**Kick-off: air-cooled hydrogen fuel cell stack**

Our cabinet customers build backup and off-grid supplies for telecom sites. They want a bare open-cathode hydrogen fuel cell stack, cooled by air, to replace generator sets where noise and refuelling visits cost too much. Fans, gas valves, contactor, fuse and controller are theirs, and their locked cabinet is the enclosure.

**Targets**
- At least 2.3 kW continuous into a converter with a 36 to 75 V DC input. The stack must stay inside that window from open circuit to full load.
- Overall at most 400 mm wide, 480 mm long and 115 mm high, lying flat, without cables and tubes. Air passes through it vertically.
- At most 15 kg, so that one person can lift it out.
- Intake air up to 40 °C. The fans can spare 100 Pa across the stack.
- Dry hydrogen at 0.5 bar. The outlet is normally shut and purged now and then, so water must not collect in the cells.
- No retightening by the customer after delivery.

**Connections**
- Power: two-hole M6 cable lugs, holes 19 mm apart.
- Hydrogen: 6 mm tube, in and out.
- Mounting: M5 screws. Customers make brackets to our hole pattern.
- Temperature: the controller reads three 10 kΩ thermistors, each through a two-way SL housing at 2.54 mm pitch.

**Volume and cost**
2,000 stacks a year, at a works cost below €1,200 each.

**Shop and suppliers**
We can call on machining, sheet metal, press work, casting, forging, extrusion, plastics and rubber moulding, printing, die cutting, welding, heat treatment and plating, in house or through regular suppliers. Electrochemical materials, fasteners, fittings and electrical parts come from the trade.

---

**How many cells, and what shape**

The converter's window sets the cell count. A cell gives about 0.6 V under load and about 1 V open, so 36 V needs at least 60 cells and 75 V allows at most 75. I take 66: 40 V loaded, 66 V open. To have something over 2.3 kW for ageing I design for 65 A, which is 2.6 kW. A field of 290 x 52 mm is 151 cm², so the membrane runs at 0.43 A/cm².

A square field of that area would be 123 mm on a side and would break the 115 mm height before it had any seals. The long, low field fits, and it gives the air a short way through. With borders the cell is 304 x 68 mm. The hydrogen manifolds sit in two ears, 20 x 31 mm, at opposite corners, where they take nothing from the air faces.

Heat is 66 x (1.25 − 0.61) V x 65 A, about 2.7 kW. With intake at 40 °C and cells near 65 °C, I allow the air a 20 K rise. That takes 2,700 / (1.13 x 1,005 x 20) = 0.119 m³/s.

Separate cooling layers would keep the reaction air and the cooling air apart. But the ends of the stack need about 65 mm, so 480 mm leaves at most 6.3 mm a cell, and there is no room for a second set of channels. One set does both jobs, at a pitch of 5.5 mm.

Each cell has 81 upright channels, 2.5 mm wide at the mouth and 2.8 mm deep. All 66 cells together open 274 cm², so the air moves at 4.3 m/s. Laminar friction over 68 mm is 32 x 2e-5 x 0.068 x 4.3 / 0.00226² = 37 Pa. Entry and exit losses come on top, at about 2.5 x 1.13 x 4.3² / 2 = 26 Pa. That makes 63 Pa, so the fans' 100 Pa is not generous but looks sufficient.

**134,000 plates a year**

Every stack has 67 plates. If milling one took only ten minutes, the year would need 22,000 machine hours, and the cost target rules that out. Stamped metal would need two coated sheets joined for each plate, because the air and hydrogen patterns differ in depth and direction. I choose compression moulding in a conductive BMC, 80% graphite in vinyl ester.

Moulding asks for leaning flanks: 12° on the air channels and 7° on fuel grooves and glands. The edge falls both ways from a ridge at the parting, which keeps flash off the seal faces. The thinnest floor is where a gland passes behind an air channel: 5.05 − 2.8 − 1 = 1.25 mm.

On the hydrogen side six grooves make three passes, falling from the upper manifold to the lower one. The outlet bore's floor lies 1.35 mm below the lowest groove, so water leaves with the purge.

**Sealing within 0.45 mm**

The membrane is bought with edge films, and carbon papers 0.2 mm thick as pressed lie on both sides. Its border would sag into the air channels under a seal's push, so a polyimide frame stiffens each face. Film and adhesive make 0.125 mm, which leaves 0.05 mm to the plate. The frames are therefore no hard stop, and the clamp goes on pressing the papers as they set.

Loose gaskets would mean 198 floppy loops a stack. I mould silicone beads onto the film instead. They are 1.35 mm high in a space of 1.05 mm, a squeeze of 22%, or 18 to 26% as the frames float. The order matters: beads on the bare strip, post-cure, adhesive on the back, then cutting. Nothing after the post-cure is as hot, so the holes stay true.

Two glass-fibre dowels, 3 mm thick, run through the ears, one in each, outside the seals. They insulate, and their uneven heights stop a layer going on turned round.

**Keeping the pressure on**

I want about 1 MPa under the air ribs. Six rods at 1 kN give 6 kN. The seals take an estimated 0.9 kN, and 5,100 N over papers of 293 x 55 mm is 0.32 MPa. The ribs cover 1.1 of every 3.6 mm, so they press at 1 MPa.

Rods through the cells would cost active area and need sealing. I put three M5 rods over each air face, in shrunk sleeves 6.2 mm clear of the cells.

Rods alone won't hold the load. Over 409 mm an M5 rod stretches only about 0.1 mm at 1 kN, and I expect the pile to settle by 0.5 mm. So the far end has three packs of six diamond-shaped leaf springs, each 1 mm thick. They are rolled to a camber of 4 mm at the rods and drawn flat by the nuts. Settling by 0.5 mm then loses about 125 N of 1,000 N. Flat leaves also show the fitter that the load is right. Bending at the ridge is 6 x 167 x 43 / 92.5 = 466 MPa; I expect local peaks near 620 MPa.

At the near end three hat-section steel straps, 52 x 3 mm, carry the rods' pull onto the plate's crown. The lever from rod to crown edge is 15.3 mm, so the stress is 15,300 / 78 = 196 MPa against a yield of 355. At 2 mm thick it would be 441 MPa.

**Ends that insulate**

Solid steel end plates of 344 x 68 x 16 mm would weigh 5.9 kg the pair. The cells take about 10 kg of the 15, so steel is out. Aluminium would pass on mass but needs insulating from 66 V at every rod, port and edge. Glass-filled PPS insulates by itself, stands the heat and the wet, and comes out of the mould with its ribs, bosses and seats. The fixed plate is 16 mm deep. The spring plate rises to 23 mm at a ridge under the springs.

Plastic threads and a plastic seam are poor company for hydrogen, so each port has a stainless bush right through the plate, with an O-ring on both end faces. The collectors are 2 mm copper, gold over nickel. Their tab neck of 32.5 x 2 mm carries 1.0 A/mm².

I buy membranes, papers, O-rings, nuts, washers, inserts, sleeves, push-in fittings, caps, thermistors, plugs and cable ties.

**Building the pile**

The fixed end plate lies in the press and the dowels stand in it in epoxy. A collector and the blind cathode plate follow, then membrane assemblies and plates in turn, the anode plate, the second collector and the spring end plate with its bushes, inserts and O-rings. Under the press go rods, straps, leaves, washers and nuts, middle pair first. Fittings, probes, ties and labels come next. The nuts are set again after the first run, and the caps close the ports.

**Against the brief**

- 2.3 kW: designed for 2.6 kW; to be tested.
- 36 to 75 V: 40 V loaded and 66 V open expected; to be tested.
- Size: met, at 354 x 433 x 104 mm over tabs, rod ends and flanges, against 400 x 480 x 115.
- 15 kg: met on an estimate of 12.6 kg.
- 40 °C intake and 100 Pa: to be tested together.
- Hydrogen at 0.5 bar, and drainage: the outlet is low enough; tightness and purging to be tested.
- No retightening: the springs allow for it; creep to be tested.
- Lugs, tube, M5 screws, thermistor plugs: met, with 6.4 mm holes 19 mm apart, fittings for 6 mm tube, M5 threads in straps and inserts, and three two-way SL plugs at 2.54 mm pitch.
- 2,000 a year: not shown yet. Plates, seals, frames and springs, which repeat most, are moulded, stamped or cut on dies, but press cycles, cavities and assembly hours have still to be worked out.
- €1,200: not costed. Moulded plates, beads moulded on the film and stamped springs serve it. Before release I must add up suppliers' prices, membranes first, and our own hours.

Some weak spots stay open. At worst a bead can sit 0.375 mm off its gland's middle, and the gland's floor allows 0.377 mm, so the film's shrinkage must be measured, and the gland widened if it needs more, before the moulds are finished. Post-curing and adhesive coating need their own written procedures. Plate edges and tabs are bare and live, and rely on the cabinet. Cells can be changed only in a press. The customer's bracket at the spring end must let that plate move, and mounting screws may reach no more than 9 mm past the outer face of the straps' feet.

design.py (build123d, millimetres) builds the pieces and their assembly, and ends with product, the parts list, where each made piece names the folder of its shop programs. Its other words: bodies: what moves as one, the first standing still; joins: how the copies of a body hold; joints: a tree, each at 0 in the pose drawn; flexible: thin and springy; stops: copies that meet at the end of a range; order: each copy with the way it comes from, and how far; show: about six seconds of the product at work; part_of: the larger machine; in_place: wound, tied or threaded where it sits; yearly: how many are made in a year; spec: the ratings, loads, sizes and flows of such a product; tools: tool points with their payload; harnesses: wires and cables with their ends, holds and runs, cut to length. Part 1 of 2:

FILE: design.py
"""Air-cooled, open-cathode hydrogen fuel cell stack: 66 cells, 40 V, 65 A, 2.6 kW.

Flat pieces are drawn with x across the stack and z along it.
"""

import math

from build123d import *


HEIGHT = 104  # over the end plates' flanges
MID = HEIGHT / 2
DRAFT = 1
SLOPE = math.tan(math.radians(DRAFT))

# Outline of a cell: a rectangle with a manifold ear at two opposite corners
CELLS, CELL_PITCH = 66, 5.5
CELL_W, CELL_H, CELL_R = 304, 68, 6
EAR_W, EAR_H, EAR_ROOT_R = 20, 31, 5
PORT_X, PORT_Y = 157, (CELL_H - EAR_H) / 2
PORT_W, PORT_H, PORT_R, PORT_DRAFT = 5, 17, 1.5, 2  # hydrogen manifolds
INLET_DROP, OUTLET_DROP = 3, 6  # under the manifolds' middle: the outlet runs level from the floor, under the lowest fuel groove, and drains it

# Two insulating dowels run through the ears of every layer, outside the seals: one in holes, the other in slots
DOWEL_D, DOWEL_L, DOWEL_CHAMFER = 3, 382, 0.3
DOWEL_X, DOWEL_RISE = 166.5, 7.5  # both lie over their ears' middle, so that no layer goes on turned round
DOWEL_HOLE, DOWEL_SLOT, END_SLOT, SOCKET_DEPTH = 3.2, 3.7, 5.2, 3.5  # the end plates' slots take up their shrinkage

# Membrane electrode assembly
MEMBRANE_T, EDGE_FILM_T = 0.05, 0.025  # it is sold with a film on both faces of its border
PAPER_T = 0.2  # carbon paper as pressed, by 20% from 0.25 free
FILM_T = 0.1  # of the frames; the beads are moulded onto it while it is a bare, uncut strip
ADHESIVE_T = 0.025  # polyolefin hot melt, rolled onto the other face once the beads are cured
FRAME_T = FILM_T + ADHESIVE_T
ACTIVE_W, ACTIVE_H, ACTIVE_R = 290, 52, 2  # 151 cm2
PAPER_LAP, PAPER_GAP = 1.5, 0.5  # the paper lies over the edge film, and clear of the frame's window
FRAME_INSET = 0.6  # the films end at the foot of the plates' ridged edges
MEA_T = MEMBRANE_T + 2 * PAPER_T
FRAME_GAP = PAPER_T - EDGE_FILM_T - FRAME_T  # the frames stay clear of the plates, so the springs go on pressing paper that is thin or has set

# Graphite plates
PLATE_T = CELL_PITCH - MEA_T
PLATE_PARTING, PLATE_DRAFT = 2, 12  # the edge falls both ways from a ridge; the air channels' flanks lean as much
CHANNELS, CHANNEL_PITCH, CHANNEL_DEPTH, CHANNEL_R = 81, 3.6, 2.8, 0.8
SUMP_DEPTH, PORT_BORE = 2, 4.5  # where the manifolds end in the last plate, and the holes that feed them
GROOVES, GROOVE_PITCH, GROOVE_W, GROOVE_DEPTH, GROOVE_R = 6, 2.9, 1.5, 0.6, 1.2  # three passes; 5 mbar at full flow
GROOVE_DRAFT = 7  # of fuel grooves and glands

# Cell seals: beads moulded onto the frames, back to back; squeezed by 22% (18 to 26 as the frames float), in glands filled to 81%
SEAL_W, SEAL_H, SEAL_R = 1.7, 1.35, 0.5
GLAND_W, GLAND_DEPTH = 2.7, 1
ANODE_SEAL_INSET = 3.3  # from the plate's edge to the middle of the bead
PORT_SEAL_OFFSET = 2.7  # from the port's side to the middle of the bead
SEALED_EAR_W = PORT_X + PORT_W / 2 + PORT_SEAL_OFFSET + ANODE_SEAL_INSET - CELL_W / 2

# Face seals on both ends of each port bush: metric O-rings, squeezed by 20%
ORING_BORE, ORING_CORD = 7, 2.5  # between bush and last plate, which the collector holds 2 apart
FITTING_RING_BORE, FITTING_CORD = 10, 1
FITTING_GLAND_D, FITTING_GLAND_DEPTH = 12.2, 0.8

# Current collectors: the cells' outline, with a tab over the lower ear; a lip of the end plate covers the edge
COLLECTOR_T, TAB_END, TAB_R = 2, 182, 1.5  # hard-rolled copper: 150 MPa with 200 N on the tab's corner
LUG_D, LUG_X, LUG_PITCH = 6.4, 174, 19  # for a two-hole M6 cable lug
COLLECTOR_INSET, WINDOW_D, WINDOW_R = 1.5, 16.5, 0.5  # the windows clear the spigots by 1
LIP_W, LIP_H = 1, 1.7  # lips and spigots stop short of the graphite, so that the clamp load passes through the collector
SPIGOT_D = 14.5  # it holds the port's O-ring, and insulates the bush from the collector

# Tie rods, ISO metric M5
ROD_FORCE = 1000  # N each: after the seals' share, 0.32 MPa on the papers and 1 MPa under the air ribs
ROD_D, ROD_L, THREAD_PITCH, THREAD_L, ROD_CHAMFER = 5, 433, 0.8, 25, 0.5
ROD_PITCH, ROD_SPAN = 104, 86
ROD_TIP = 13  # beyond the strap
ROD_HOLE = 5.5  # in the straps
SLEEVE_D, SLEEVE_L = 5.6, 398
SLEEVE_GRIP = 0.1  # the shrunk sleeve's interference on its rod

# Both end plates
FLANGE_W, FLANGE_R, FLANGE_ROOT_R, EDGE_R = 268, 4, 1.5, 0.8
WALL, RIB, CORE_R, FLOOR_R = 3, 2, 1.5, 0.8
CORE_COLUMNS, CORE_PITCH = 14, ROD_PITCH / 5  # a rib stands under each pair of rods

# Fixed end plate
BASE_T = 5
CROWN_T, CROWN_INSET, CROWN_DRAFT = 11, 3.5, 2
CROWN_R, CROWN_CORNER_R, CROWN_ROOT_R = 2.5, 4, 1.2
CROWN_ROWS, CROWN_ROW_PITCH = 4, 14
CROWN_RIB = 1.4  # 0.6 of the wall at its root, so that the glossy crown doesn't sink
END_RIB_Y = 5  # a rib halves the pocket beside each ear
RELIEF_FROM, RELIEF_TO = 2.5, 8  # from the edge: the wall follows the step at the crown's foot
SOCKET_PAD = 10  # the relief stops at the dowels' sockets
FLANGE_CORE_W, FLANGE_CORE_H, FLANGE_CORE_SPAN = 47, 15.5, 84.5
SEAT_PLAY, SEAT_DEPTH, SEAT_FROM = 0.5, 1.8, 33
PAD_PITCH, PAD_GAP = 17, 0.9  # the clamp load draws the strap's toes 0.6 toward the pads
GUARD_W, GUARD_FROM, GUARD_DEPTH, GUARD_WALL = 10, 37.5, 1.5, 1.2  # pockets for the tips of mounting screws
FIXED_ROD_HOLE = 6.5

# Straps
STRAP_W, STRAP_H, STRAP_T, STRAP_BEND_R, STRAP_CORNER_R = 52, 103, 3, 2.5, 4
STRAP_INSIDE = 62
MOUNT_D, MOUNT_PITCH = 5, 39  # ISO metric M5; the host's screws may reach 9 into strap and guard
LABEL_W, LABEL_H, LABEL_T, LABEL_R, LABEL_PITCH = 40, 19, 0.1, 1.5, 30

# Spring end plate
LEDGE_T, FLANGE_T, EAR_T = 2, 5, 6
BACK_W, BACK_T, BACK_R = 294, 14, 4
BACK_RIB, BACK_CORE_H = 1.5, 14.4
RIM, TRAY_R = 1.5, 1  # round the cored ears and along the flanges
RIDGE_W, RIDGE_H = 2.4, 9  # the back rises like a roof to the leaf springs' fulcrum
PORT_BOSS_D, PORT_BOSS_T = 18, 10
BRACE_T = 9  # ribs that tie the bosses to the back
INSERT_SPAN, INSERT_HOLE, INSERT_BOSS_D = 254, 6.4, 12
SPRING_ROD_HOLE = 8
KEY_SPAN, KEY_W, KEY_H = 60, 3, 2.5
EJECTOR_X, EJECTOR_D, EJECTOR_DEPTH = (14, 91, 116), 6, 0.2

# Headed heat-set insert, ISO metric M5: its two knurls, 7.1 over the crests, melt 0.35 into the wall; they are drawn at their roots
INSERT_THREAD, INSERT_L, INSERT_ROOT_D, INSERT_PILOT_D = 5, 9.5, 6.5, 6.3
INSERT_HEAD_D, INSERT_HEAD_T, INSERT_BAND, INSERT_BAND_PITCH = 7.9, 1, 3, 4.5

# Leaf springs: squares on their corners, cambered when free and drawn flat by the rods
LEAVES, LEAF_T = 6, 1  # in each pack
LEAF_CAMBER, LEAF_ARC = 18, 70  # free: degrees over this length, 4 at each rod; as wide plates a pack gives 250 N a mm there, and 620 MPa when flat
LEAF_TIP_R = 7
LEAF_SIDE_R = 16
LEAF_HOLE = 6.2  # it passes the rod's sleeve, so that a short stack can be drawn up
LEAF_SIDE = ROD_SPAN / math.sqrt(2) + 2 * LEAF_TIP_R

# Nylon-insert nut M5, DIN 985, on a washer, ISO 7089
NUT_AF, NUT_H, NUT_HEX_H = 8, 5, 3.2
NUT_CROWN_D, NUT_CROWN_R, NUT_CHAMFER_ANGLE = 7.8, 0.8, 30
WASHER_D, WASHER_BORE, WASHER_T = 10, 5.3, 1

# Port bushes, tapped ISO 228 G1/8 and set with heat into the spring end plate: a knurl takes the torque, a groove the pull.
# They reach right through it and both O-rings seal on their steel, so the seam round them never sees the gas.
BUSH_D, BUSH_HEAD_D, BUSH_HEAD_T, BUSH_CHAMFER = 13, 15, 1.5, 0.3
BUSH_HOLE, BUSH_PILOT_D, BUSH_PILOT_L = 12.9, 12.7, 2  # the knurl's crests stand at 13.3, and melt 0.2 into the wall
BUSH_KNURL_L, BUSH_GROOVE_FROM, BUSH_GROOVE_D, BUSH_GROOVE_W = 7, 5, 12.2, 1.3  # the groove is measured from the tail
BUSH_TAP_DEPTH, BUSH_CORE_D, BUSH_CORE_DEPTH, DRILL_POINT = 8, 8.8, 9.5, 140
BUSH_L = PORT_BOSS_T + BUSH_HEAD_T
BUSH_CORE_TIP = BUSH_CORE_D / 2 / math.tan(math.radians(DRILL_POINT / 2))

# Push-in fitting, ISO 228 G1/8, for 6 mm tube; a deep socket tightens it to 7 N m
TUBE_D, PIPE_D, PIPE_PITCH, PIPE_L = 6, 9.73, 0.907, 6
FITTING_D, FITTING_H, FITTING_CHAMFER = 11.8, 16.5, 0.6
FITTING_AF, FITTING_HEX_H, FITTING_BORE = 13, 5, 4.5
TUBE_PLAY, TUBE_DEPTH = 0.2, 14.5
COLLAR_D, COLLAR_T, COLLAR_CHAMFER, COLLAR_GAP, COLLAR_TRAVEL = 10, 1.4, 0.3, 1.1, 1
COLLET_D, COLLET_L, COLLET_BORE, COLLET_DEPTH = 7.9, 4.5, 8, 6

# Port caps keep the hydrogen side clean and moist until the tubes go in
CAP_L, CAP_CHAMFER, CAP_TRAVEL = 19.5, 0.6, 40
GRIP_W, GRIP_L, GRIP_T, GRIP_R, GRIP_FROM = 8, 6.5, 2, 3, 17.5

# Temperature probes lie along the floors of air channels; their shrouded two-pin plugs, 2.54 pitch, are tied to the upper middle rod
PLUG_CELLS = (24, 38, 55)
PLUG_W, PLUG_H, PLUG_L, PLUG_R = 6.7, 7.1, 14, 0.8
SHROUD_W, SHROUD_H, SHROUD_DEPTH = 5.3, 5.7, 6  # it takes the host's two-way SL housing, 5.1 x 5.5
PIN_PITCH, PIN_W, PIN_L = 2.54, 0.64, 5.5
PROBE_BEHIND, PROBE_CHANNEL = 2, -2  # cells behind its plug; channels from the middle one
STEM_D, STEM_L, STEM_R, STOP_D, STOP_H = 1.5, 34, 0.5, 3.2, 1.5
LEAD_PITCH, LEAD_L = 0.8, 10
TIE_W, TIE_T, TIE_OFFSET = 2.5, 1, 4
TIE_HEAD = (3.6, 4.7, 5)

# Places along the stack
BLOCK_L = CELLS * CELL_PITCH + PLATE_T
MEA_Y = [-BLOCK_L / 2 + PLATE_T + k * CELL_PITCH for k in range(CELLS)]  # each cell's cathode face
END_Y = BLOCK_L / 2 + COLLECTOR_T
PORT_RING_Y = END_Y - COLLECTOR_T / 2
STRAP_Y = -END_Y - BASE_T
LEAF_Y = END_Y + BACK_T + RIDGE_H
NEAR_SEAT_Y, FAR_SEAT_Y = STRAP_Y - STRAP_T, LEAF_Y + LEAVES * LEAF_T  # under the washers
FITTING_Y = END_Y + BUSH_L
CAP_Y = FITTING_Y + FITTING_H - TUBE_DEPTH
CHANNEL_Y = [y - CHANNEL_DEPTH + CHANNEL_R for y in MEA_Y]
PLUG_Y = [CHANNEL_Y[k] for k in PLUG_CELLS]
PROBE_Y = [CHANNEL_Y[k + PROBE_BEHIND] for k in PLUG_CELLS]

# Places across the stack, as x and height over its middle
ROD_X = (-ROD_PITCH, 0, ROD_PITCH)
RODS = [(x, side * ROD_SPAN / 2) for side in (1, -1) for x in ROD_X]
INSERTS = [(way * INSERT_SPAN / 2, side * ROD_SPAN / 2) for side in (1, -1) for way in (-1, 1)]
MANIFOLDS = [(-PORT_X, PORT_Y), (PORT_X, -PORT_Y)]  # the inlet is high, the outlet low, so that water drains
PORTS = [(x, -up) for x, up in MANIFOLDS]  # the same on a plate
FITTINGS = [(x, up - drop) for (x, up), drop in zip(MANIFOLDS, (INLET_DROP, OUTLET_DROP))]
SPIGOTS = [(x, -up) for x, up in FITTINGS]  # the same on a plate
DOWELS = [(-DOWEL_X, DOWEL_RISE + PORT_Y), (DOWEL_X, DOWEL_RISE - PORT_Y)]
PLUG_X, PROBE_X = -(SLEEVE_D + PLUG_W) / 2, PROBE_CHANNEL * CHANNEL_PITCH
ROD_Z, CELL_TOP, CELL_BOTTOM = MID + ROD_SPAN / 2, MID + CELL_H / 2, MID - CELL_H / 2

UP = (Align.CENTER, Align.CENTER, Align.MIN)
DOWN = (Align.CENTER, Align.CENTER, Align.MAX)


def rounded_polygon(corners):
    """A polygon from corners (x, y, radius), counter-clockwise."""
    with BuildSketch() as polygon:
        Polygon([(x, y) for x, y, _ in corners], align=None)
        for x, y, radius in corners:
            if radius:
                fillet(polygon.vertices().sort_by_distance((x, y, 0))[0], radius)
    return polygon.sketch


def rounded_rectangle(width, height, radius):
    with BuildSketch() as outline:
        RectangleRounded(width, height, radius)
    return outline.sketch


def disc(diameter, bore=0):
    with BuildSketch() as outline:
        Circle(diameter / 2)
        if bore:
            Circle(bore / 2, mode=Mode.SUBTRACT)
    return outline.sketch


def cell_corners(inset=0.0, hand=1, corner=None, ear_w=EAR_W):
    """The cell's outline, drawn in by inset; hand = -1 as seen from the fixed end."""
    side, ear = CELL_W / 2 - inset, CELL_W / 2 + ear_w - inset
    top, root = CELL_H / 2 - inset, CELL_H / 2 - EAR_H + inset
    radius = corner or CELL_R - inset
    half = [(side, root, EAR_ROOT_R + inset), (ear, root, radius), (ear, top, radius), (-side, top, radius)]
    return [(way * x, way * hand * y, r) for way in (1, -1) for x, y, r in half][::hand]


def cell_outline(inset=0.0, hand=1, corner=None, ear_w=EAR_W):
    return rounded_polygon(cell_corners(inset, hand, corner, ear_w))


def port_outline():
    return rounded_rectangle(PORT_W, PORT_H, PORT_R)


def active_outline(offset=0.0):
    return rounded_rectangle(ACTIVE_W + 2 * offset, ACTIVE_H + 2 * offset, ACTIVE_R + offset)


def dowel_holes(slot=DOWEL_SLOT, hand=1, offset=0.0):
    """A slot in the inlet's ear and a round hole in the outlet's."""
    inlet, outlet = [(x, -hand * up) for x, up in DOWELS]
    with BuildSketch() as holes:
        with Locations(inlet):
            SlotOverall(slot + 2 * offset, DOWEL_HOLE + 2 * offset)
        with Locations(outlet):
            Circle(DOWEL_HOLE / 2 + offset)
    return holes.sketch


def anode_track(width):
    """The loop round the hydrogen field and both ports."""
    with BuildSketch() as track:
        add(cell_outline(ANODE_SEAL_INSET - width / 2, ear_w=SEALED_EAR_W))
        add(cell_outline(ANODE_SEAL_INSET + width / 2, ear_w=SEALED_EAR_W), mode=Mode.SUBTRACT)
    return track.sketch


def port_track(width):
    """The loop round one port on the air side."""
    wide, high, radius = PORT_W + 2 * PORT_SEAL_OFFSET, EAR_H - 2 * ANODE_SEAL_INSET, CELL_R - ANODE_SEAL_INSET
    with BuildSketch() as track:
        RectangleRounded(wide + width, high + width, radius + width / 2)
        RectangleRounded(wide - width, high - width, radius - width / 2, mode=Mode.SUBTRACT)
    return track.sketch


def fuel_groove(k):
    """One of the parallel grooves that wind in three passes from port to port."""
    outer = (3 * GROOVES - 1) / 2 * GROOVE_PITCH
    turn = ACTIVE_W / 2 - GROOVE_PITCH / 2
    first, last = k * GROOVE_PITCH, (GROOVES - 1 - k) * GROOVE_PITCH
    middle = (first - last) / 2
    with BuildSketch() as groove:
        with BuildLine():
            FilletPolyline((PORT_X, outer - first), (first - turn, outer - first), (first - turn, middle),
                           (turn - last, middle), (turn - last, last - outer), (-PORT_X, last - outer), radius=GROOVE_R)
            offset(amount=GROOVE_W / 2)
        make_face()
    return groove.sketch


def port_cores(depth):
    with BuildPart() as cores:
        with BuildSketch():
            with Locations(PORTS):
                add(port_outline())
        extrude(amount=depth, taper=PORT_DRAFT)
    return cores.part


def from_above(z):
    """Turns a groove or pocket over, so that it opens upward at this height."""
    return Location((0, 0, z), (180, 0, 0))


def grooves(sketch, depth):
    """What the mould presses into a face on z = 0: as wide as the sketch there, narrower at the floor."""
    with BuildPart() as steel:
        extrude(sketch, depth, dir=(0, 0, 1))
        draft(steel.faces().filter_by(Plane.XY, reverse=True), Plane.XY, GROOVE_DRAFT)
    return steel.part


def air_channel():
    """Its section: a vee with a round floor, open on the plate's air side."""
    lean = math.radians(PLATE_DRAFT)
    point = CHANNEL_DEPTH - CHANNEL_R + CHANNEL_R / math.sin(lean)
    mouth = point * math.tan(lean)
    return rounded_polygon([(0, PLATE_T - point, CHANNEL_R), (mouth, PLATE_T, 0), (-mouth, PLATE_T, 0)])


def flow_plate(anode, cathode):
    """A moulded graphite plate: hydrogen side on z = 0, air channels on top."""
    with BuildPart() as plate:
        with BuildSketch(Plane.XY.offset(PLATE_PARTING)):
            add(cell_outline())
        extrude(amount=PLATE_T - PLATE_PARTING, taper=PLATE_DRAFT)
        with BuildSketch(from_above(PLATE_PARTING)):
            add(cell_outline(hand=-1))
        extrude(amount=PLATE_PARTING, taper=PLATE_DRAFT)
        if anode:
            add(port_cores(PLATE_T if cathode else SUMP_DEPTH), mode=Mode.SUBTRACT)
            add(grooves(anode_track(GLAND_W), GLAND_DEPTH), mode=Mode.SUBTRACT)
            add([grooves(fuel_groove(k), GROOVE_DEPTH) for k in range(GROOVES)], mode=Mode.SUBTRACT)
        with Locations(from_above(PLATE_T)), Locations(MANIFOLDS if cathode else FITTINGS):
            if cathode:
                add(grooves(port_track(GLAND_W), GLAND_DEPTH), mode=Mode.SUBTRACT)
            else:
                Hole(PORT_BORE / 2)
        extrude(dowel_holes(), PLATE_T, mode=Mode.SUBTRACT)
        with BuildSketch(Plane.XZ), GridLocations(CHANNEL_PITCH, 0, CHANNELS, 1):
            add(air_channel())
        extrude(amount=CELL_H, both=True, mode=Mode.SUBTRACT)
    return plate.part


def make_bipolar_plate():
    return flow_plate(anode=True, cathode=True)


def make_cathode_plate():
    """The positive end of the block; it is blind and closes both manifolds."""
    return flow_plate(anode=False, cathode=True)


def make_anode_plate():
    """The negative end of the block. Its ribs bear on the collector, and its air channels only cool the last cell."""
    return flow_plate(anode=True, cathode=False)


def film_outline():
    with BuildSketch() as film:
        add(cell_outline(FRAME_INSET))
        add(dowel_holes(), mode=Mode.SUBTRACT)
        with Locations(PORTS):
            add(port_outline(), mode=Mode.SUBTRACT)
    return film.sketch


def make_membrane():
    """The ionomer stands on z = 0; the edge films cover all of it but the active area."""
    with BuildPart() as membrane:
        with BuildSketch(Plane.XY.offset(-EDGE_FILM_T)):
            add(film_outline())
            add(active_outline(), mode=Mode.SUBTRACT)
        extrude(amount=MEMBRANE_T + 2 * EDGE_FILM_T)
        extrude(active_outline(), MEMBRANE_T)
    return membrane.part


def make_anode_frame():
    """It stiffens the border. Its adhesive lies on the membrane at z = 0; the anode seal stands on the bare film on top."""
    with BuildPart() as frame:
        with BuildSketch():
            add(film_outline())
            add(active_outline(PAPER_LAP + PAPER_GAP), mode=Mode.SUBTRACT)
        extrude(amount=FRAME_T)
    return frame.part


def make_cathode_frame():
    """The other hand, for the membrane's air side: adhesive at z = 0, the two port seals on the bare film on top."""
    with BuildPart() as frame:
        mirror(make_anode_frame(), about=Plane.XZ)
    return frame.part


def make_diffusion_layer():
    """It lies on the membrane at z = 0; its rim is pressed thinner over the edge film."""
    with BuildPart() as paper:
        extrude(active_outline(), EDGE_FILM_T)
        with BuildSketch(Plane.XY.offset(EDGE_FILM_T)):
            add(active_outline(PAPER_LAP))
        extrude(amount=PAPER_T - EDGE_FILM_T)
    return paper.part


def make_dowel():
    with BuildPart() as dowel:
        Cylinder(DOWEL_D / 2, DOWEL_L, align=UP)
        chamfer(dowel.edges().filter_by(GeomType.CIRCLE), DOWEL_CHAMFER)
    return dowel.part


def seal(track):
    """A bead at its free height: flat on its frame, rounded where it presses on the gland's floor."""
    with BuildPart() as bead:
        extrude(track, SEAL_H)
        fillet(bead.faces().sort_by(Axis.Z)[-1].edges(), SEAL_R)
    return bead.part


def make_anode_seal():
    return seal(anode_track(SEAL_W))


def make_port_seal():
    return seal(port_track(SEAL_W))


def o_ring(bore, cord):
    with BuildPart() as ring:
        Torus((bore + cord) / 2, cord / 2)
    return ring.part


def make_port_o_ring():
    return o_ring(ORING_BORE, ORING_CORD)


def make_fitting_o_ring():
    return o_ring(FITTING_RING_BORE, FITTING_CORD)


def make_collector():
    """It backs the whole of the last plate, ears included; the gas passes inside the spigots and never meets the copper."""
    ear, top = CELL_W / 2 + EAR_W - COLLECTOR_INSET, CELL_H / 2 - COLLECTOR_INSET
    tab = [(TAB_END, -top, TAB_R), (TAB_END, 0, TAB_R), (ear, 0, EAR_ROOT_R)]
    with BuildPart() as collector:
        with BuildSketch() as blank:
            add(rounded_polygon(cell_corners(COLLECTOR_INSET)[2:-1] + tab))
            with Locations((LUG_X, -top / 2)), GridLocations(0, LUG_PITCH, 1, 2):
                Circle(LUG_D / 2, mode=Mode.SUBTRACT)
            add(dowel_holes(), mode=Mode.SUBTRACT)
            with Locations(SPIGOTS):
                Circle(WINDOW_D / 2, mode=Mode.SUBTRACT)
            with Locations(SPIGOTS[-1]):  # the outlet's window is open to the edge
                Rectangle(WINDOW_D, WINDOW_D, align=(Align.CENTER, Align.MIN), mode=Mode.SUBTRACT)
            fillet(blank.vertices().group_by(Axis.Y)[-1].sort_by_distance((PORT_X, top, 0))[:2], WINDOW_R)
        extrude(amount=COLLECTOR_T)
    return collector.part


def drafted(sketch, height, radius):
    """A moulded form that starts at z = 0, narrows by the draft and is rounded at its far end."""
    with BuildPart() as form:
        extrude(sketch, height, dir=(0, 0, 1))
        draft(form.faces().filter_by(Plane.XY, reverse=True), Plane.XY, DRAFT)
        fillet(form.edges().group_by(Axis.Z)[-1], radius)
    return form.part


def core(sketch, depth):
    return drafted(sketch, depth, FLOOR_R)


def box_core(width, height, depth):
    return core(rounded_rectangle(width, height, CORE_R), depth)


def across(half):
    """A prism right across the stack, from the corners (y, z) of its upper half."""
    with BuildPart() as prism:
        with BuildSketch(Plane.YZ):
            Polygon(half + [(-y, z) for y, z in reversed(half)], align=None)
        extrude(amount=CELL_W, both=True)
    return prism.part


def footed(sketch, height):
    """A low pad or step whose root is blended into the face on z = 0."""
    size = sketch.bounding_box().size
    with BuildPart() as pad:
        extrude(sketch, height, dir=(0, 0, 1))
        Box(size.X + 2 * WALL, size.Y + 2 * WALL, WALL, align=DOWN)
        fillet(pad.faces().filter_by(Plane.XY).sort_by(Axis.Z)[1].inner_wires()[0].edges(), FLOOR_R)
        split(bisect_by=Plane.XY)
    return pad.part


def boss(diameter, height, floor):
    """It starts at z = 0 and is blended into the floor that it stands in."""
    with BuildPart() as post:
        add(drafted(disc(diameter), height, EDGE_R))
        Cylinder(diameter / 2 + FLOOR_R, floor, align=UP)
        fillet(post.faces().filter_by(Plane.XY).sort_by(Axis.Z)[1].inner_wires()[0].edges(), FLOOR_R)
    return post.part


def standing(sketch):
    """A low wall on an end plate's cell face, toward the cells."""
    with BuildPart() as wall:
        extrude(sketch, LIP_H, dir=(0, 0, -1))
        draft(wall.faces().filter_by(Plane.XY, reverse=True), Plane.XY, -DRAFT)
    return wall.part


def lip(hand):
    """It runs round the collector, and is open where the tab leaves."""
    with BuildSketch() as band:
        add(cell_outline(hand=hand))
        add(cell_outline(LIP_W, hand=hand), mode=Mode.SUBTRACT)
        with Locations((CELL_W / 2 - CELL_R, hand * (CELL_R - EAR_H))):
            Rectangle(2 * EAR_W, CELL_H, align=(Align.MIN, Align.CENTER), mode=Mode.SUBTRACT)
    return standing(band.sketch)


def ear_ribs(width, length):
    """A cross behind each manifold, and a rib beside it."""
    with BuildSketch() as ribs:
        with Locations(MANIFOLDS):
            Rectangle(width, EAR_H)
        with Locations(*MANIFOLDS, (-PORT_X, -END_RIB_Y), (PORT_X, END_RIB_Y)):
            Rectangle(length, width)
    return ribs.sketch


def make_fixed_end_plate():
    """Cell face on z = 0; the smooth crown is cored out and ribbed from that side."""
    top, grid_w = BASE_T + CROWN_T, (CORE_COLUMNS - 2) * CORE_PITCH
    rib_l = 2 * PORT_X - grid_w
    with BuildPart() as plate:
        with BuildSketch() as base:
            add(cell_outline(hand=-1))
            RectangleRounded(FLANGE_W, HEIGHT, FLANGE_R)
            fillet([v for v in base.vertices() if math.dist((abs(v.X), abs(v.Y)), (FLANGE_W / 2, CELL_H / 2)) < 0.01], FLANGE_ROOT_R)
        extrude(amount=BASE_T, taper=DRAFT)
        fillet(plate.faces().sort_by(Axis.Z)[-1].edges(), EDGE_R)
        with BuildSketch(Plane.XY.offset(BASE_T)):
            add(cell_outline(CROWN_INSET, hand=-1, corner=CROWN_CORNER_R))
        extrude(amount=CROWN_T, taper=CROWN_DRAFT)
        fillet(plate.faces().sort_by(Axis.Z)[-1].edges(), CROWN_R)
        fillet(plate.faces().filter_by(Plane.XY).sort_by(Axis.Z)[1].inner_wires()[0].edges(), CROWN_ROOT_R)

        # Seats for the straps' feet, with pads beside each rod and a guard behind each mounting hole
        seat_l, guard_l = 2 * (MID - SEAT_FROM), 2 * (MID - GUARD_FROM)
        pad = footed(rounded_rectangle(RIB, seat_l + RIB, EDGE_R), SEAT_DEPTH - PAD_GAP)
        guard = footed(rounded_rectangle(GUARD_W + 2 * GUARD_WALL, guard_l + 2 * GUARD_WALL, CORE_R + GUARD_WALL), GUARD_DEPTH + GUARD_WALL)
        with GridLocations(ROD_PITCH, HEIGHT, len(ROD_X), 2):
            with Locations(from_above(BASE_T)):
                add(box_core(STRAP_W + 2 * SEAT_PLAY, seat_l, SEAT_DEPTH), mode=Mode.SUBTRACT)
            with GridLocations(PAD_PITCH, 0, 2, 1), Locations((0, 0, BASE_T - SEAT_DEPTH)):
                add(pad)
            with GridLocations(MOUNT_PITCH, 0, 2, 1):
                with Locations(from_above(0)):
                    add(guard)
                with Locations(from_above(BASE_T)):
                    add(box_core(GUARD_W, guard_l, BASE_T + GUARD_DEPTH), mode=Mode.SUBTRACT)
        add(across([(MID - abs(z) * SLOPE, z) for z in (-top, 0, top + WALL)]), mode=Mode.INTERSECT)
        with Locations(RODS):
            Cylinder(FIXED_ROD_HOLE / 2, BASE_T, align=UP, mode=Mode.SUBTRACT)

        # Cell side: a grid of pockets, and in each ear two crossed ribs and a boss with the dowel's socket
        with BuildSketch(mode=Mode.PRIVATE) as ends:
            add(cell_outline(CROWN_INSET + WALL, hand=-1, corner=CORE_R))
            Rectangle(grid_w + CROWN_RIB, CELL_H, mode=Mode.SUBTRACT)
            add([ear_ribs(CROWN_RIB, rib_l), dowel_holes(END_SLOT, hand=-1, offset=CROWN_RIB)], mode=Mode.SUBTRACT)
            fillet([*ends.vertices(Select.LAST), *ends.vertices().group_by(lambda corner: abs(corner.X))[0]], CORE_R)
        with BuildSketch(mode=Mode.PRIVATE) as relief:
            add(cell_outline(RELIEF_FROM, hand=-1))
            add(cell_outline(RELIEF_TO, hand=-1, corner=CORE_R), mode=Mode.SUBTRACT)
            add(ear_ribs(RIB, rib_l), mode=Mode.SUBTRACT)
            with Locations(DOWELS), Locations((0, -DOWEL_HOLE)):
                Rectangle(SOCKET_PAD, SOCKET_PAD, align=(Align.CENTER, Align.MIN), mode=Mode.SUBTRACT)
        add([core(end, top - WALL) for end in ends.faces()], mode=Mode.SUBTRACT)
        add([core(stretch, BASE_T - WALL) for stretch in relief.faces()], mode=Mode.SUBTRACT)
        with GridLocations(CORE_PITCH, CROWN_ROW_PITCH, CORE_COLUMNS - 2, CROWN_ROWS):
            add(box_core(CORE_PITCH - CROWN_RIB, CROWN_ROW_PITCH - CROWN_RIB, top - WALL), mode=Mode.SUBTRACT)
        with GridLocations(ROD_PITCH, FLANGE_CORE_SPAN, 2, 2):
            add(box_core(FLANGE_CORE_W, FLANGE_CORE_H, BASE_T - WALL), mode=Mode.SUBTRACT)
        extrude(dowel_holes(END_SLOT, hand=-1), SOCKET_DEPTH, mode=Mode.SUBTRACT)
        add(lip(hand=-1))
    return plate.part


def make_port_bush():
    """The fitting's seat is on z = 0; the tail's face is the land of the port's O-ring."""
    with BuildPart() as bush:
        Cylinder(BUSH_PILOT_D / 2, BUSH_L, align=DOWN)
        Cylinder(BUSH_D / 2, BUSH_L - BUSH_PILOT_L, align=DOWN)
        Cylinder(BUSH_HEAD_D / 2, BUSH_HEAD_T, align=DOWN)
        ends = bush.faces().sort_by(Axis.Z)
        chamfer(ends[0].edges() + ends[-1].edges(), BUSH_CHAMFER)
        with BuildSketch(Plane.XY.offset(BUSH_GROOVE_FROM - BUSH_L)):
            add(disc(BUSH_HEAD_D, BUSH_GROOVE_D))
        extrude(amount=BUSH_GROOVE_W, mode=Mode.SUBTRACT)
        CounterBoreHole(PIPE_D / 2, FITTING_GLAND_D / 2, FITTING_GLAND_DEPTH, BUSH_TAP_DEPTH)
        CounterBoreHole(PORT_BORE / 2, BUSH_CORE_D / 2, BUSH_CORE_DEPTH)
        with Locations((0, 0, -BUSH_CORE_DEPTH)):
            Cone(0, BUSH_CORE_D / 2, BUSH_CORE_TIP, align=DOWN, mode=Mode.SUBTRACT)
    return bush.part


def make_spring_end_plate():
    """Cell face on z = 0; the back is ribbed and carries the gas ports and the springs' ridge."""
    parting = Plane.XY.offset(LEDGE_T)
    with BuildPart() as plate:
        extrude(cell_outline(), LEDGE_T)
        with Locations(from_above(LEDGE_T)):
            add(footed(rounded_rectangle(FLANGE_W - 2 * RIM, CELL_H, CORE_R), LEDGE_T))
            with GridLocations(KEY_SPAN, CELL_H, 2, 2):
                add(footed(rounded_rectangle(KEY_W, 2 * KEY_H, EDGE_R), LEDGE_T))
        with Locations(parting):
            add(drafted(cell_outline(), EAR_T - LEDGE_T, EDGE_R))
            add(drafted(rounded_rectangle(FLANGE_W, HEIGHT, FLANGE_R), FLANGE_T, EDGE_R))

        # The back's ridge runs under all three spring packs; its gabled ribs spread their load over the cells' height
        with BuildPart() as back:
            with BuildSketch(parting):
                RectangleRounded(BACK_W, CELL_H, BACK_R)
            extrude(amount=BACK_T + RIDGE_H, taper=DRAFT)
            add(across([(CELL_H / 2, 0), (CELL_H / 2, BACK_T), (RIDGE_W / 2, BACK_T + RIDGE_H)]), mode=Mode.INTERSECT)
            fillet([edge for edge in back.edges() if edge.center().Z > BACK_T and edge.length < BACK_W - BACK_R], EDGE_R)

        # Ears and flanges are cored to shallow trays, right up to the back; the bosses stand in them
        with BuildSketch(mode=Mode.PRIVATE) as trays:
            add(cell_outline(RIM, hand=-1))
            Rectangle(BACK_W - 2 * (EAR_T - LEDGE_T) * SLOPE, CELL_H, mode=Mode.SUBTRACT)
            fillet(trays.vertices(Select.LAST), TRAY_R)
        with Locations(from_above(EAR_T)):
            add([core(tray, EAR_T - WALL) for tray in trays.faces()], mode=Mode.SUBTRACT)
        inner, outer = CELL_H / 2 - FLANGE_T * SLOPE, MID - RIM
        with Locations(from_above(LEDGE_T + FLANGE_T)), GridLocations(0, outer + inner, 1, 2):
            add(box_core(FLANGE_W - 2 * WALL, outer - inner, FLANGE_T - WALL), mode=Mode.SUBTRACT)
        with Locations(parting), Locations(INSERTS):
            add(boss(INSERT_BOSS_D, BACK_T - LEDGE_T, WALL))
        with BuildPart():
            with Locations(parting), Locations(SPIGOTS):
                add(boss(PORT_BOSS_D, PORT_BOSS_T - LEDGE_T, WALL - LEDGE_T))
            Box(2 * TAB_END, CELL_H - EDGE_R / 2, PORT_BOSS_T, align=UP, mode=Mode.INTERSECT)  # the outlet's blend ends inside the rim
        with BuildSketch(parting):
            with GridLocations(INSERT_SPAN, 0, 2, 1):
                Rectangle(RIB, ROD_SPAN)
            with Locations([Location(at, turn) for at, turn in zip(SPIGOTS, (0, 180))]):
                Rectangle(EAR_W, RIB, align=(Align.MIN, Align.CENTER))
        extrude(amount=BRACE_T - LEDGE_T, taper=DRAFT)

        # Flanges: holes for rods and inserts, and the ejectors' marks
        with Locations([(way * x, side * ROD_SPAN / 2, LEDGE_T) for x in EJECTOR_X for way in (1, -1) for side in (1, -1)]):
            Cone(EJECTOR_D / 2 + EJECTOR_DEPTH, EJECTOR_D / 2, EJECTOR_DEPTH, align=UP, mode=Mode.SUBTRACT)
        with Locations(RODS):
            Hole(SPRING_ROD_HOLE / 2)
        with Locations(INSERTS):
            Hole(INSERT_HOLE / 2)

        # Ears: each bush ends flush with the cell face, as the floor of the gland in its spigot; the plate slides on the dowels
        with Locations(SPIGOTS):
            add(standing(disc(SPIGOT_D, ORING_BORE + 2 * ORING_CORD)))
            Cylinder(BUSH_HOLE / 2, PORT_BOSS_T, align=UP, mode=Mode.SUBTRACT)
        extrude(dowel_holes(END_SLOT), EAR_T, mode=Mode.SUBTRACT)
        add(lip(hand=1))

        # Coring of the back
        with Locations(from_above(BACK_T + RIDGE_H)), GridLocations(0, RIDGE_W + 2 * BACK_CORE_H + BACK_RIB, 1, 2):
            with GridLocations(CORE_PITCH, BACK_CORE_H + BACK_RIB, CORE_COLUMNS, 2):
                add(box_core(CORE_PITCH - BACK_RIB, BACK_CORE_H, BACK_T + RIDGE_H - WALL), mode=Mode.SUBTRACT)
    return plate.part


def make_strap():
    """A hat section whose feet stand on z = 0."""
    inside, outside, end = STRAP_INSIDE / 2, STRAP_INSIDE / 2 + STRAP_T, STRAP_H / 2
    tight, wide = STRAP_BEND_R, STRAP_BEND_R + STRAP_T
    half = [(inside, CROWN_T, tight), (inside, 0, wide), (end, 0, 0), (end, STRAP_T, 0),
            (outside, STRAP_T, tight), (outside, CROWN_T + STRAP_T, wide)]
    corners = half + [(-y, z, r) for y, z, r in reversed(half)]
    with BuildPart() as strap:
        with BuildSketch(Plane.YZ):
            add(rounded_polygon(corners))
        extrude(amount=STRAP_W / 2, both=True)
        ends = strap.edges().filter_by(Axis.Z).group_by(Axis.Y)
        fillet(ends[0] + ends[-1], STRAP_CORNER_R)
        with GridLocations(0, ROD_SPAN, 1, 2):
            Hole(ROD_HOLE / 2)
        with GridLocations(MOUNT_PITCH, ROD_SPAN, 2, 2):
            Hole(MOUNT_D / 2)
    return strap.part


def leaf_corners():
    half = LEAF_SIDE / 2
    return [(half, half, LEAF_TIP_R), (-half, half, LEAF_SIDE_R), (-half, -half, LEAF_TIP_R), (half, -half, LEAF_SIDE_R)]


def make_spring_leaf():
    """A diamond, so that the bending stress is even from the ridge to the tips."""
    with BuildPart() as leaf:
        with BuildSketch():
            add(rounded_polygon(leaf_corners()), rotation=45)
            with GridLocations(0, ROD_SPAN, 1, 2):
                Circle(LEAF_HOLE / 2, mode=Mode.SUBTRACT)
        extrude(amount=LEAF_T)
    return leaf.part


def make_tie_rod():
    with BuildPart() as rod:
        Cylinder(ROD_D / 2, ROD_L, align=UP)
        chamfer(rod.edges().filter_by(GeomType.CIRCLE), ROD_CHAMFER)
    return rod.part


def make_rod_sleeve():
    with BuildPart() as sleeve:
        Cylinder(SLEEVE_D / 2, SLEEVE_L)
        Hole((ROD_D - SLEEVE_GRIP) / 2)
    return sleeve.part


def make_lock_nut():
    """The crown is rolled over a nylon ring that grips the thread."""
    with BuildPart() as nut:
        with BuildSketch():
            RegularPolygon(NUT_AF / 2, 6, major_radius=False)
        extrude(amount=NUT_HEX_H)
        foot = NUT_CROWN_D / 2 + NUT_HEX_H / math.tan(math.radians(NUT_CHAMFER_ANGLE))
        Cone(foot, NUT_CROWN_D / 2, NUT_HEX_H, align=UP, mode=Mode.INTERSECT)
        Cylinder(NUT_CROWN_D / 2, NUT_H, align=UP)
        fillet(nut.faces().sort_by(Axis.Z)[-1].edges(), NUT_CROWN_R)
        Hole(ROD_D / 2)
    return nut.part


def make_washer():
    with BuildPart() as washer:
        Cylinder(WASHER_D / 2, WASHER_T, align=UP)
        Hole(WASHER_BORE / 2)
    return washer.part


def make_insert():
    """Its head lies on z = 0."""
    with BuildPart() as insert:
        Cylinder(INSERT_HEAD_D / 2, INSERT_HEAD_T, align=UP)
        Cylinder(INSERT_PILOT_D / 2, INSERT_L, align=DOWN)
        with Locations((0, 0, 0), (0, 0, -INSERT_BAND_PITCH)):
            Cylinder(INSERT_ROOT_D / 2, INSERT_BAND, align=DOWN)
        Hole(INSERT_THREAD / 2)
    return insert.part


def make_fitting_body():
    with BuildPart() as body:
        Cylinder(FITTING_D / 2, FITTING_H, align=UP)
        Cylinder(PIPE_D / 2, PIPE_L, align=DOWN)
        ends = body.faces().sort_by(Axis.Z)
        chamfer(ends[0].edges() + ends[-1].edges(), FITTING_CHAMFER)
        with BuildSketch():
            RegularPolygon(FITTING_AF / 2, 6, major_radius=False)
        extrude(amount=FITTING_HEX_H)
        Hole(FITTING_BORE / 2)
        with Locations((0, 0, FITTING_H)):
            CounterBoreHole((TUBE_D + TUBE_PLAY) / 2, COLLET_BORE / 2, COLLET_DEPTH, TUBE_DEPTH)
    return body.part


def make_fitting_collar():
    with BuildPart() as collar:
        with Locations((0, 0, FITTING_H + COLLAR_GAP)):
            Cylinder(COLLAR_D / 2, COLLAR_T, align=UP)
            Cylinder(COLLET_D / 2, COLLET_L + COLLAR_GAP, align=DOWN)
        chamfer(collar.faces().sort_by(Axis.Z)[-1].edges(), COLLAR_CHAMFER)
        with Locations((0, 0, FITTING_H)):
            Hole((TUBE_D + TUBE_PLAY) / 2)
    return collar.part


def make_port_cap():
    """A stem of the tube's size, its tip on z = 0, with a flat grip."""
    with BuildPart() as cap:
        Cylinder(TUBE_D / 2, CAP_L, align=UP)
        chamfer(cap.edges().filter_by(GeomType.CIRCLE), CAP_CHAMFER)
        with BuildSketch(Plane.XZ), Locations((0, GRIP_FROM + GRIP_L / 2)):
            RectangleRounded(GRIP_W, GRIP_L, GRIP_R)
        extrude(amount=GRIP_T / 2, both=True)
    return cap.part


def make_temperature_probe():
    """Its stop collar sits on the cells at z = 0; the thermistor is in the tip, halfway down the channel."""
    with BuildPart() as probe:
        Cylinder(STOP_D / 2, STOP_H, align=UP)
        Cylinder(STEM_D / 2, STEM_L, align=DOWN)
        fillet(probe.faces().sort_by(Axis.Z)[0].edges(), STEM_R)
    return probe.part


def make_probe_plug():
    """The leads enter at +y; the host's housing goes into the shroud at -y, clear of the rod."""
    with BuildPart() as plug:
        with BuildSketch(Plane.XZ):
            RectangleRounded(PLUG_W, PLUG_H, PLUG_R)
        extrude(amount=PLUG_L / 2, both=True)
        floor = Plane.XZ.offset(PLUG_L / 2 - SHROUD_DEPTH)
        with BuildSketch(floor):
            Rectangle(SHROUD_W, SHROUD_H)
        extrude(amount=SHROUD_DEPTH, mode=Mode.SUBTRACT)
        with BuildSketch(floor), GridLocations(0, PIN_PITCH, 1, 2):
            Rectangle(PIN_W, PIN_W)
        extrude(amount=PIN_L)
    return plug.part


def make_cable_tie():
    """Drawn closed round the rod and a probe's plug, with its tail cut off."""
    rod, top = SLEEVE_D / 2, PLUG_H / 2
    reach, wrap = rod + PLUG_W, 2 * math.atan(rod / top)
    half = [(rod * math.cos(wrap), rod * math.sin(wrap), 0), (-rod, top, PLUG_R), (-reach, top, PLUG_R)]
    with BuildPart() as tie:
        with BuildSketch(mode=Mode.PRIVATE) as bundle:
            add(rounded_polygon(half + [(x, -y, r) for x, y, r in reversed(half)]))
            Circle(rod)
        with BuildSketch(Plane.XZ):
            add(bundle.sketch)
            offset(amount=TIE_T)
            add(bundle.sketch, mode=Mode.SUBTRACT)
        extrude(amount=TIE_W / 2, both=True)
        with BuildPart() as head:
            with Locations((-reach - TIE_HEAD[0] / 2, 0)):
                Box(*TIE_HEAD)
            fillet(head.edges().filter_by(Axis.X), TIE_T)
    return tie.part


def make_label():
    with BuildPart() as label:
        with BuildSketch():
            RectangleRounded(LABEL_W, LABEL_H, LABEL_R)
        extrude(amount=LABEL_T)
    return label.part


def to_far(y, x=0, up=0):
    """A place in the stack, with the piece's z toward the spring end."""
    return Location((x, y, MID + up), (-90, 0, 0))


def to_near(y, x=0, up=0):
    """A place in the stack, with the piece's z toward the fixed end."""
    return Location((x, y, MID + up), (90, 0, 0))

if __name__ == "__main__":
    bipolar_plate, membrane, paper = make_bipolar_plate(), make_membrane(), make_diffusion_layer()
    cathode_frame, anode_frame = make_cathode_frame(), make_anode_frame()
    anode_seal, port_seal, collector = make_anode_seal(), make_port_seal(), make_collector()
    port_o_ring, fitting_o_ring, dowel = make_port_o_ring(), make_fitting_o_ring(), make_dowel()
    strap, leaf, rod, sleeve = make_strap(), make_spring_leaf(), make_tie_rod(), make_rod_sleeve()
    nut, washer, insert = make_lock_nut(), make_washer(), make_insert()
    bush, fitting, collar, cap = make_port_bush(), make_fitting_body(), make_fitting_collar(), make_port_cap()
    probe, plug, tie, label = make_temperature_probe(), make_probe_plug(), make_cable_tie(), make_label()
    assembly = Compound(children=[
        to_near(-END_Y) * make_fixed_end_plate(),  # Fixed end plate-1
        to_far(END_Y) * make_spring_end_plate(),  # Spring end plate-1
        *[to_far(y) * collector for y in (-END_Y, BLOCK_L / 2)],  # Collector
        to_far(-BLOCK_L / 2) * make_cathode_plate(),  # Cathode plate-1
        *[to_far(y + MEA_T) * bipolar_plate for y in MEA_Y[:-1]],  # Bipolar plate
        to_far(MEA_Y[-1] + MEA_T) * make_anode_plate(),  # Anode plate-1
        *[to_far(y + PAPER_T) * membrane for y in MEA_Y],  # Membrane
        *[to_near(y + FRAME_GAP + FRAME_T) * cathode_frame for y in MEA_Y],  # Cathode frame
        *[to_far(y + MEA_T - FRAME_GAP - FRAME_T) * anode_frame for y in MEA_Y],  # Anode frame
        *[place * paper for y in MEA_Y for place in (to_near(y + PAPER_T), to_far(y + MEA_T - PAPER_T))],  # Diffusion layer
        *[to_far(y + MEA_T - FRAME_GAP) * anode_seal for y in MEA_Y],  # Anode seal
        *[to_near(y + FRAME_GAP, *at) * Rot(0, 0, turn) * port_seal for y in MEA_Y for at, turn in zip(MANIFOLDS, (0, 180))],  # Port seal
        *[to_far(-END_Y - SOCKET_DEPTH, *at) * dowel for at in DOWELS],  # Dowel
        *[to_far(PORT_RING_Y, *at) * port_o_ring for at in FITTINGS],  # Port O-ring
        *[to_far(FITTING_Y - FITTING_GLAND_DEPTH / 2, *at) * fitting_o_ring for at in FITTINGS],  # Fitting O-ring
        *[to_near(STRAP_Y, x) * strap for x in ROD_X],  # Strap
        *[to_far(LEAF_Y + k * LEAF_T, x) * leaf for k in range(LEAVES) for x in ROD_X],  # Spring leaf
        *[to_far(NEAR_SEAT_Y - ROD_TIP, *at) * rod for at in RODS],  # Tie rod
        *[to_far((STRAP_Y + LEAF_Y) / 2, *at) * sleeve for at in RODS],  # Rod sleeve
        *[to_near(NEAR_SEAT_Y, *at) * washer for at in RODS],  # Washer
        *[to_far(FAR_SEAT_Y, *at) * washer for at in RODS],  # Washer
        *[to_near(NEAR_SEAT_Y - WASHER_T, *at) * nut for at in RODS],  # Lock nut
        *[to_far(FAR_SEAT_Y + WASHER_T, *at) * nut for at in RODS],  # Lock nut
        *[to_far(END_Y + BACK_T, *at) * insert for at in INSERTS],  # Insert
        *[to_far(FITTING_Y, *at) * bush for at in FITTINGS],  # Port bush
        *[to_far(FITTING_Y, *at) * fitting for at in FITTINGS],  # Fitting body
        *[to_far(FITTING_Y, *at) * collar for at in FITTINGS],  # Fitting collar
        *[to_far(CAP_Y, *at) * cap for at in FITTINGS],  # Port cap
        *[Location((PROBE_X, y, CELL_TOP)) * probe for y in PROBE_Y],  # Temperature probe
        *[Location((PLUG_X, y, ROD_Z)) * plug for y in PLUG_Y],  # Probe plug
        *[Location((0, y + TIE_OFFSET, ROD_Z)) * tie for y in PLUG_Y],  # Cable tie
        *[to_near(NEAR_SEAT_Y - CROWN_T, ROD_X[0], side * LABEL_PITCH / 2) * label for side in (1, -1)],  # Label
    ])


def named(piece, numbers):
    return [f"{piece}-{n}" for n in numbers]


def first(piece, count):
    return named(piece, range(1, count + 1))


def pair(piece, n):
    """The two copies that belong to cell n."""
    return named(piece, (2 * n - 1, 2 * n))


def frames(n):
    return [f"Cathode frame-{n}", f"Anode frame-{n}"]


def layers(n):
    """What is laminated onto membrane n."""
    return frames(n) + pair("Diffusion layer", n)


def sealed_frames(n):
    """Cell n's cathode frame and anode frame, each with the beads moulded onto it."""
    return zip(frames(n), (pair("Port seal", n), [f"Anode seal-{n}"]))


def put(copies, way, travel=20):
    return {"put": copies, "from": way, "travel": travel}


def thread(male, d, pitch, x, y, start, end):
    return {"male": male, "d": d, "pitch": pitch, "from": [x, y, start], "to": [x, y, end]}


FAR, NEAR, ABOVE = [0, 1, 0], [0, -1, 0], [0, 0, 1]
PLATES = ["Cathode plate-1", *first("Bipolar plate", CELLS - 1), "Anode plate-1"]


def cell_steps(n):
    """Cell n's membrane is laminated with its frames and papers and slid down the dowels; the next plate follows."""
    steps = [{"put": [f"Membrane-{n}"]}]
    for (frame, beads), paper, way in zip(sealed_frames(n), pair("Diffusion layer", n), (NEAR, FAR)):
        steps += [{"group": f"sealed {frame}", "steps": [{"put": [frame]}, put(beads, way, 5)]},
                  put([f"@sealed {frame}"], way, 5), put([paper], way, 5)]
    travel = DOWEL_L - n * CELL_PITCH
    return [{"group": f"membrane {n}", "steps": steps}, put([f"@membrane {n}"], FAR, travel), put([PLATES[n]], FAR, travel)]


def port_joints(port, x, up):
    """The fitting's collet grips cap or tube until its collar is pressed."""
    slide = {"type": "slide", "on": "stack", "at": [x, FITTING_Y + FITTING_H, MID + up]}
    collar, cap = f"{port} collar", f"{port} cap"
    return [{"name": collar, "moves": collar, "axis": NEAR, "range": [0, COLLAR_TRAVEL], **slide},
            {"name": cap, "moves": cap, "axis": FAR, "range": [0, CAP_TRAVEL], "comes_out": True, "after": {collar: COLLAR_TRAVEL}, **slide}]


def probe_leads(n, probe_y, plug_y):
    """The thermistor's two leads rise from the channel and are crimped into its plug."""
    return {
        "name": f"Probe {n}", "after": f"Probe plug-{n}",
        "ends": {"probe": {"on": f"Temperature probe-{n}", "by": "lead", "at": [PROBE_X, probe_y, CELL_TOP + STOP_H],
                           "out": ABOVE, "row": FAR, "pitch": LEAD_PITCH},
                 "plug": {"on": f"Probe plug-{n}", "drawn": f"Probe plug-{n}", "by": "SL 2", "at": [PLUG_X, plug_y + PLUG_L / 2, ROD_Z],
                          "out": FAR, "row": ABOVE}},
        "runs": [["probe", LEAD_L, "plug"]],
        "wires": [[f"T{n}{pole}", f"probe.{pin}", f"plug.{pin}", "AWG30 PTFE black", 0.001] for pin, pole in ((1, "A"), (2, "B"))],
    }


GRAPHITE = {"material": "BMC", "finish": "#77736f plastic"}  # the conductive grade, 80% graphite in vinyl ester
# The frames' film is the heat-stabilised BPDA grade, which bears hot water and shrinks by 0.05% at most at 200 C; their adhesive is drawn as part of it
FRAME_FILM = {"material": "polyimide film", "finish": "#403428 plastic"}
SILICONE = {"material": "silicone", "finish": "grey rubber"}  # a self-bonding grade
FITTING = "all-metal push-in fitting G1/8, 6 mm tube, straight, FKM seal, 16 bar, 120 C"
GAS_PORTS = {"inlet": 1, "outlet": 2}
PROBES = range(1, len(PLUG_CELLS) + 1)

product = {
    "name": "Open-cathode hydrogen fuel cell stack, 66 cells, 2.6 kW",
    "yearly": 2000,
    "part_of": "fuel cell power system",
    "pieces": {
        "Fixed end plate": {"folder": "fixed_end_plate", "material": "PPS-GF40", "finish": "black plastic"},
        "Spring end plate": {"folder": "spring_end_plate", "material": "PPS-GF40", "finish": "black plastic"},
        "Port bush": {"folder": "port_bush", "material": "stainless steel 316", "finish": "stainless steel",
                      "threads": [thread(False, PIPE_D, PIPE_PITCH, 0, 0, -FITTING_GLAND_DEPTH, -BUSH_TAP_DEPTH)]},
        "Collector": {"folder": "collector", "material": "copper ETP", "finish": "gold"},  # in the hard temper R290
        "Cathode plate": {"folder": "cathode_plate", **GRAPHITE},
        "Bipolar plate": {"folder": "bipolar_plate", **GRAPHITE},
        "Anode plate": {"folder": "anode_plate", **GRAPHITE},
        "Cathode frame": {"folder": "cathode_frame", **FRAME_FILM},
        "Anode frame": {"folder": "anode_frame", **FRAME_FILM},
        "Anode seal": {"folder": "anode_seal", **SILICONE},
        "Port seal": {"folder": "port_seal", **SILICONE},
        "Dowel": {"folder": "dowel", "material": "pultruded GRP", "finish": "black plastic"},
        # The clamp's 196 MPa are 0.55 of the strap's yield; the strip is the cold-forming quality S355MC, which bends to 0.5 t
        "Strap": {"folder": "strap", "material": "structural steel S355", "finish": "black paint",
                  "threads": [thread(False, MOUNT_D, THREAD_PITCH, way * MOUNT_PITCH / 2, side * ROD_SPAN / 2, STRAP_T, 0)
                              for way in (1, -1) for side in (1, -1)]},
        "Spring leaf": {"folder": "spring_leaf", "material": "spring steel", "finish": "blackened steel"},  # made with its camber, drawn as the rods pull it flat
        "Tie rod": {"folder": "tie_rod", "material": "alloy steel 42CrMo4", "finish": "zinc steel",
                    "threads": [thread(True, ROD_D, THREAD_PITCH, 0, 0, *span) for span in ((0, THREAD_L), (ROD_L, ROD_L - THREAD_L))]},
        "Label": {"folder": "label", "material": "polyester film", "finish": "white plastic"},
        "Membrane": {"bought": "catalyst-coated PFSA membrane 0.05 mm, 151 cm2 active, heat-stabilised PEN edge films 0.025, cut to size", "material": "PFSA ionomer",
                     "finish": "black plastic", "grams": 2.6},
        "Diffusion layer": {"bought": "carbon paper gas diffusion layer 293 x 55 x 0.25 (0.2 at 1 MPa), PTFE treated", "material": "graphite",
                            "finish": "#202020 plastic", "grams": 1.4},  # porous carbon fibre, drawn as pressed
        "Rod sleeve": {"bought": "heat-shrink sleeve 6.4 mm, polyolefin, 600 V, 125 C", "finish": "black plastic", "grams": 2,
                       "material": "LDPE"},  # cross-linked polyolefin
        "Lock nut": {"bought": "nylon-insert lock nut M5, class 8, zinc plated, DIN 985", "material": "steel, class 8", "finish": "zinc steel",
                     "grams": 1.3, "threads": [thread(False, ROD_D, THREAD_PITCH, 0, 0, 0, NUT_H)]},
        "Washer": {"bought": "ISO7089 M5"},
        "Port O-ring": {"bought": "ORING 7x2.5", "material": "rubber EPDM"},
        "Fitting O-ring": {"bought": "ORING 10x1", "material": "rubber EPDM"},
        "Insert": {"bought": "headed heat-set insert M5 x 9.5, knurled 7.1, for a hole of 6.4", "material": "brass", "finish": "brass", "grams": 1.3,
                   "threads": [thread(False, INSERT_THREAD, THREAD_PITCH, 0, 0, INSERT_HEAD_T, -INSERT_L)]},
        "Fitting body": {"bought": FITTING, "material": "brass", "finish": "nickel", "grams": 15,
                         "threads": [thread(True, PIPE_D, PIPE_PITCH, 0, 0, 0, -PIPE_L)]},
        "Fitting collar": {"bought": FITTING, "material": "brass", "finish": "nickel", "grams": 1.4},
        "Port cap": {"bought": "blanking cap for push-in fittings, 6 mm stem", "material": "acetal (POM)", "finish": "grey plastic", "grams": 0.9},
        "Temperature probe": {"bought": "NTC thermistor probe 10 k, insulated stem 1.5 x 34, two leads, 125 C", "material": "polyimide",
                              "finish": "black plastic", "grams": 0.1},
        "Probe plug": {"bought": "SL crimp housing, shrouded, 2-way, 2.54 pitch, with pins", "material": "PBT-GF30", "finish": "#30343c plastic", "grams": 0.7},
        "Cable tie": {"bought": "cable tie 2.5 x 100, nylon, 80 N", "material": "pa66", "finish": "natural white nylon", "grams": 0.3, "flexible": True},
    },
    "bodies": {"stack": ["Fixed end plate-1"],
               **{f"{port} collar": [f"Fitting collar-{n}"] for port, n in GAS_PORTS.items()},
               **{f"{port} cap": [f"Port cap-{n}"] for port, n in GAS_PORTS.items()}},
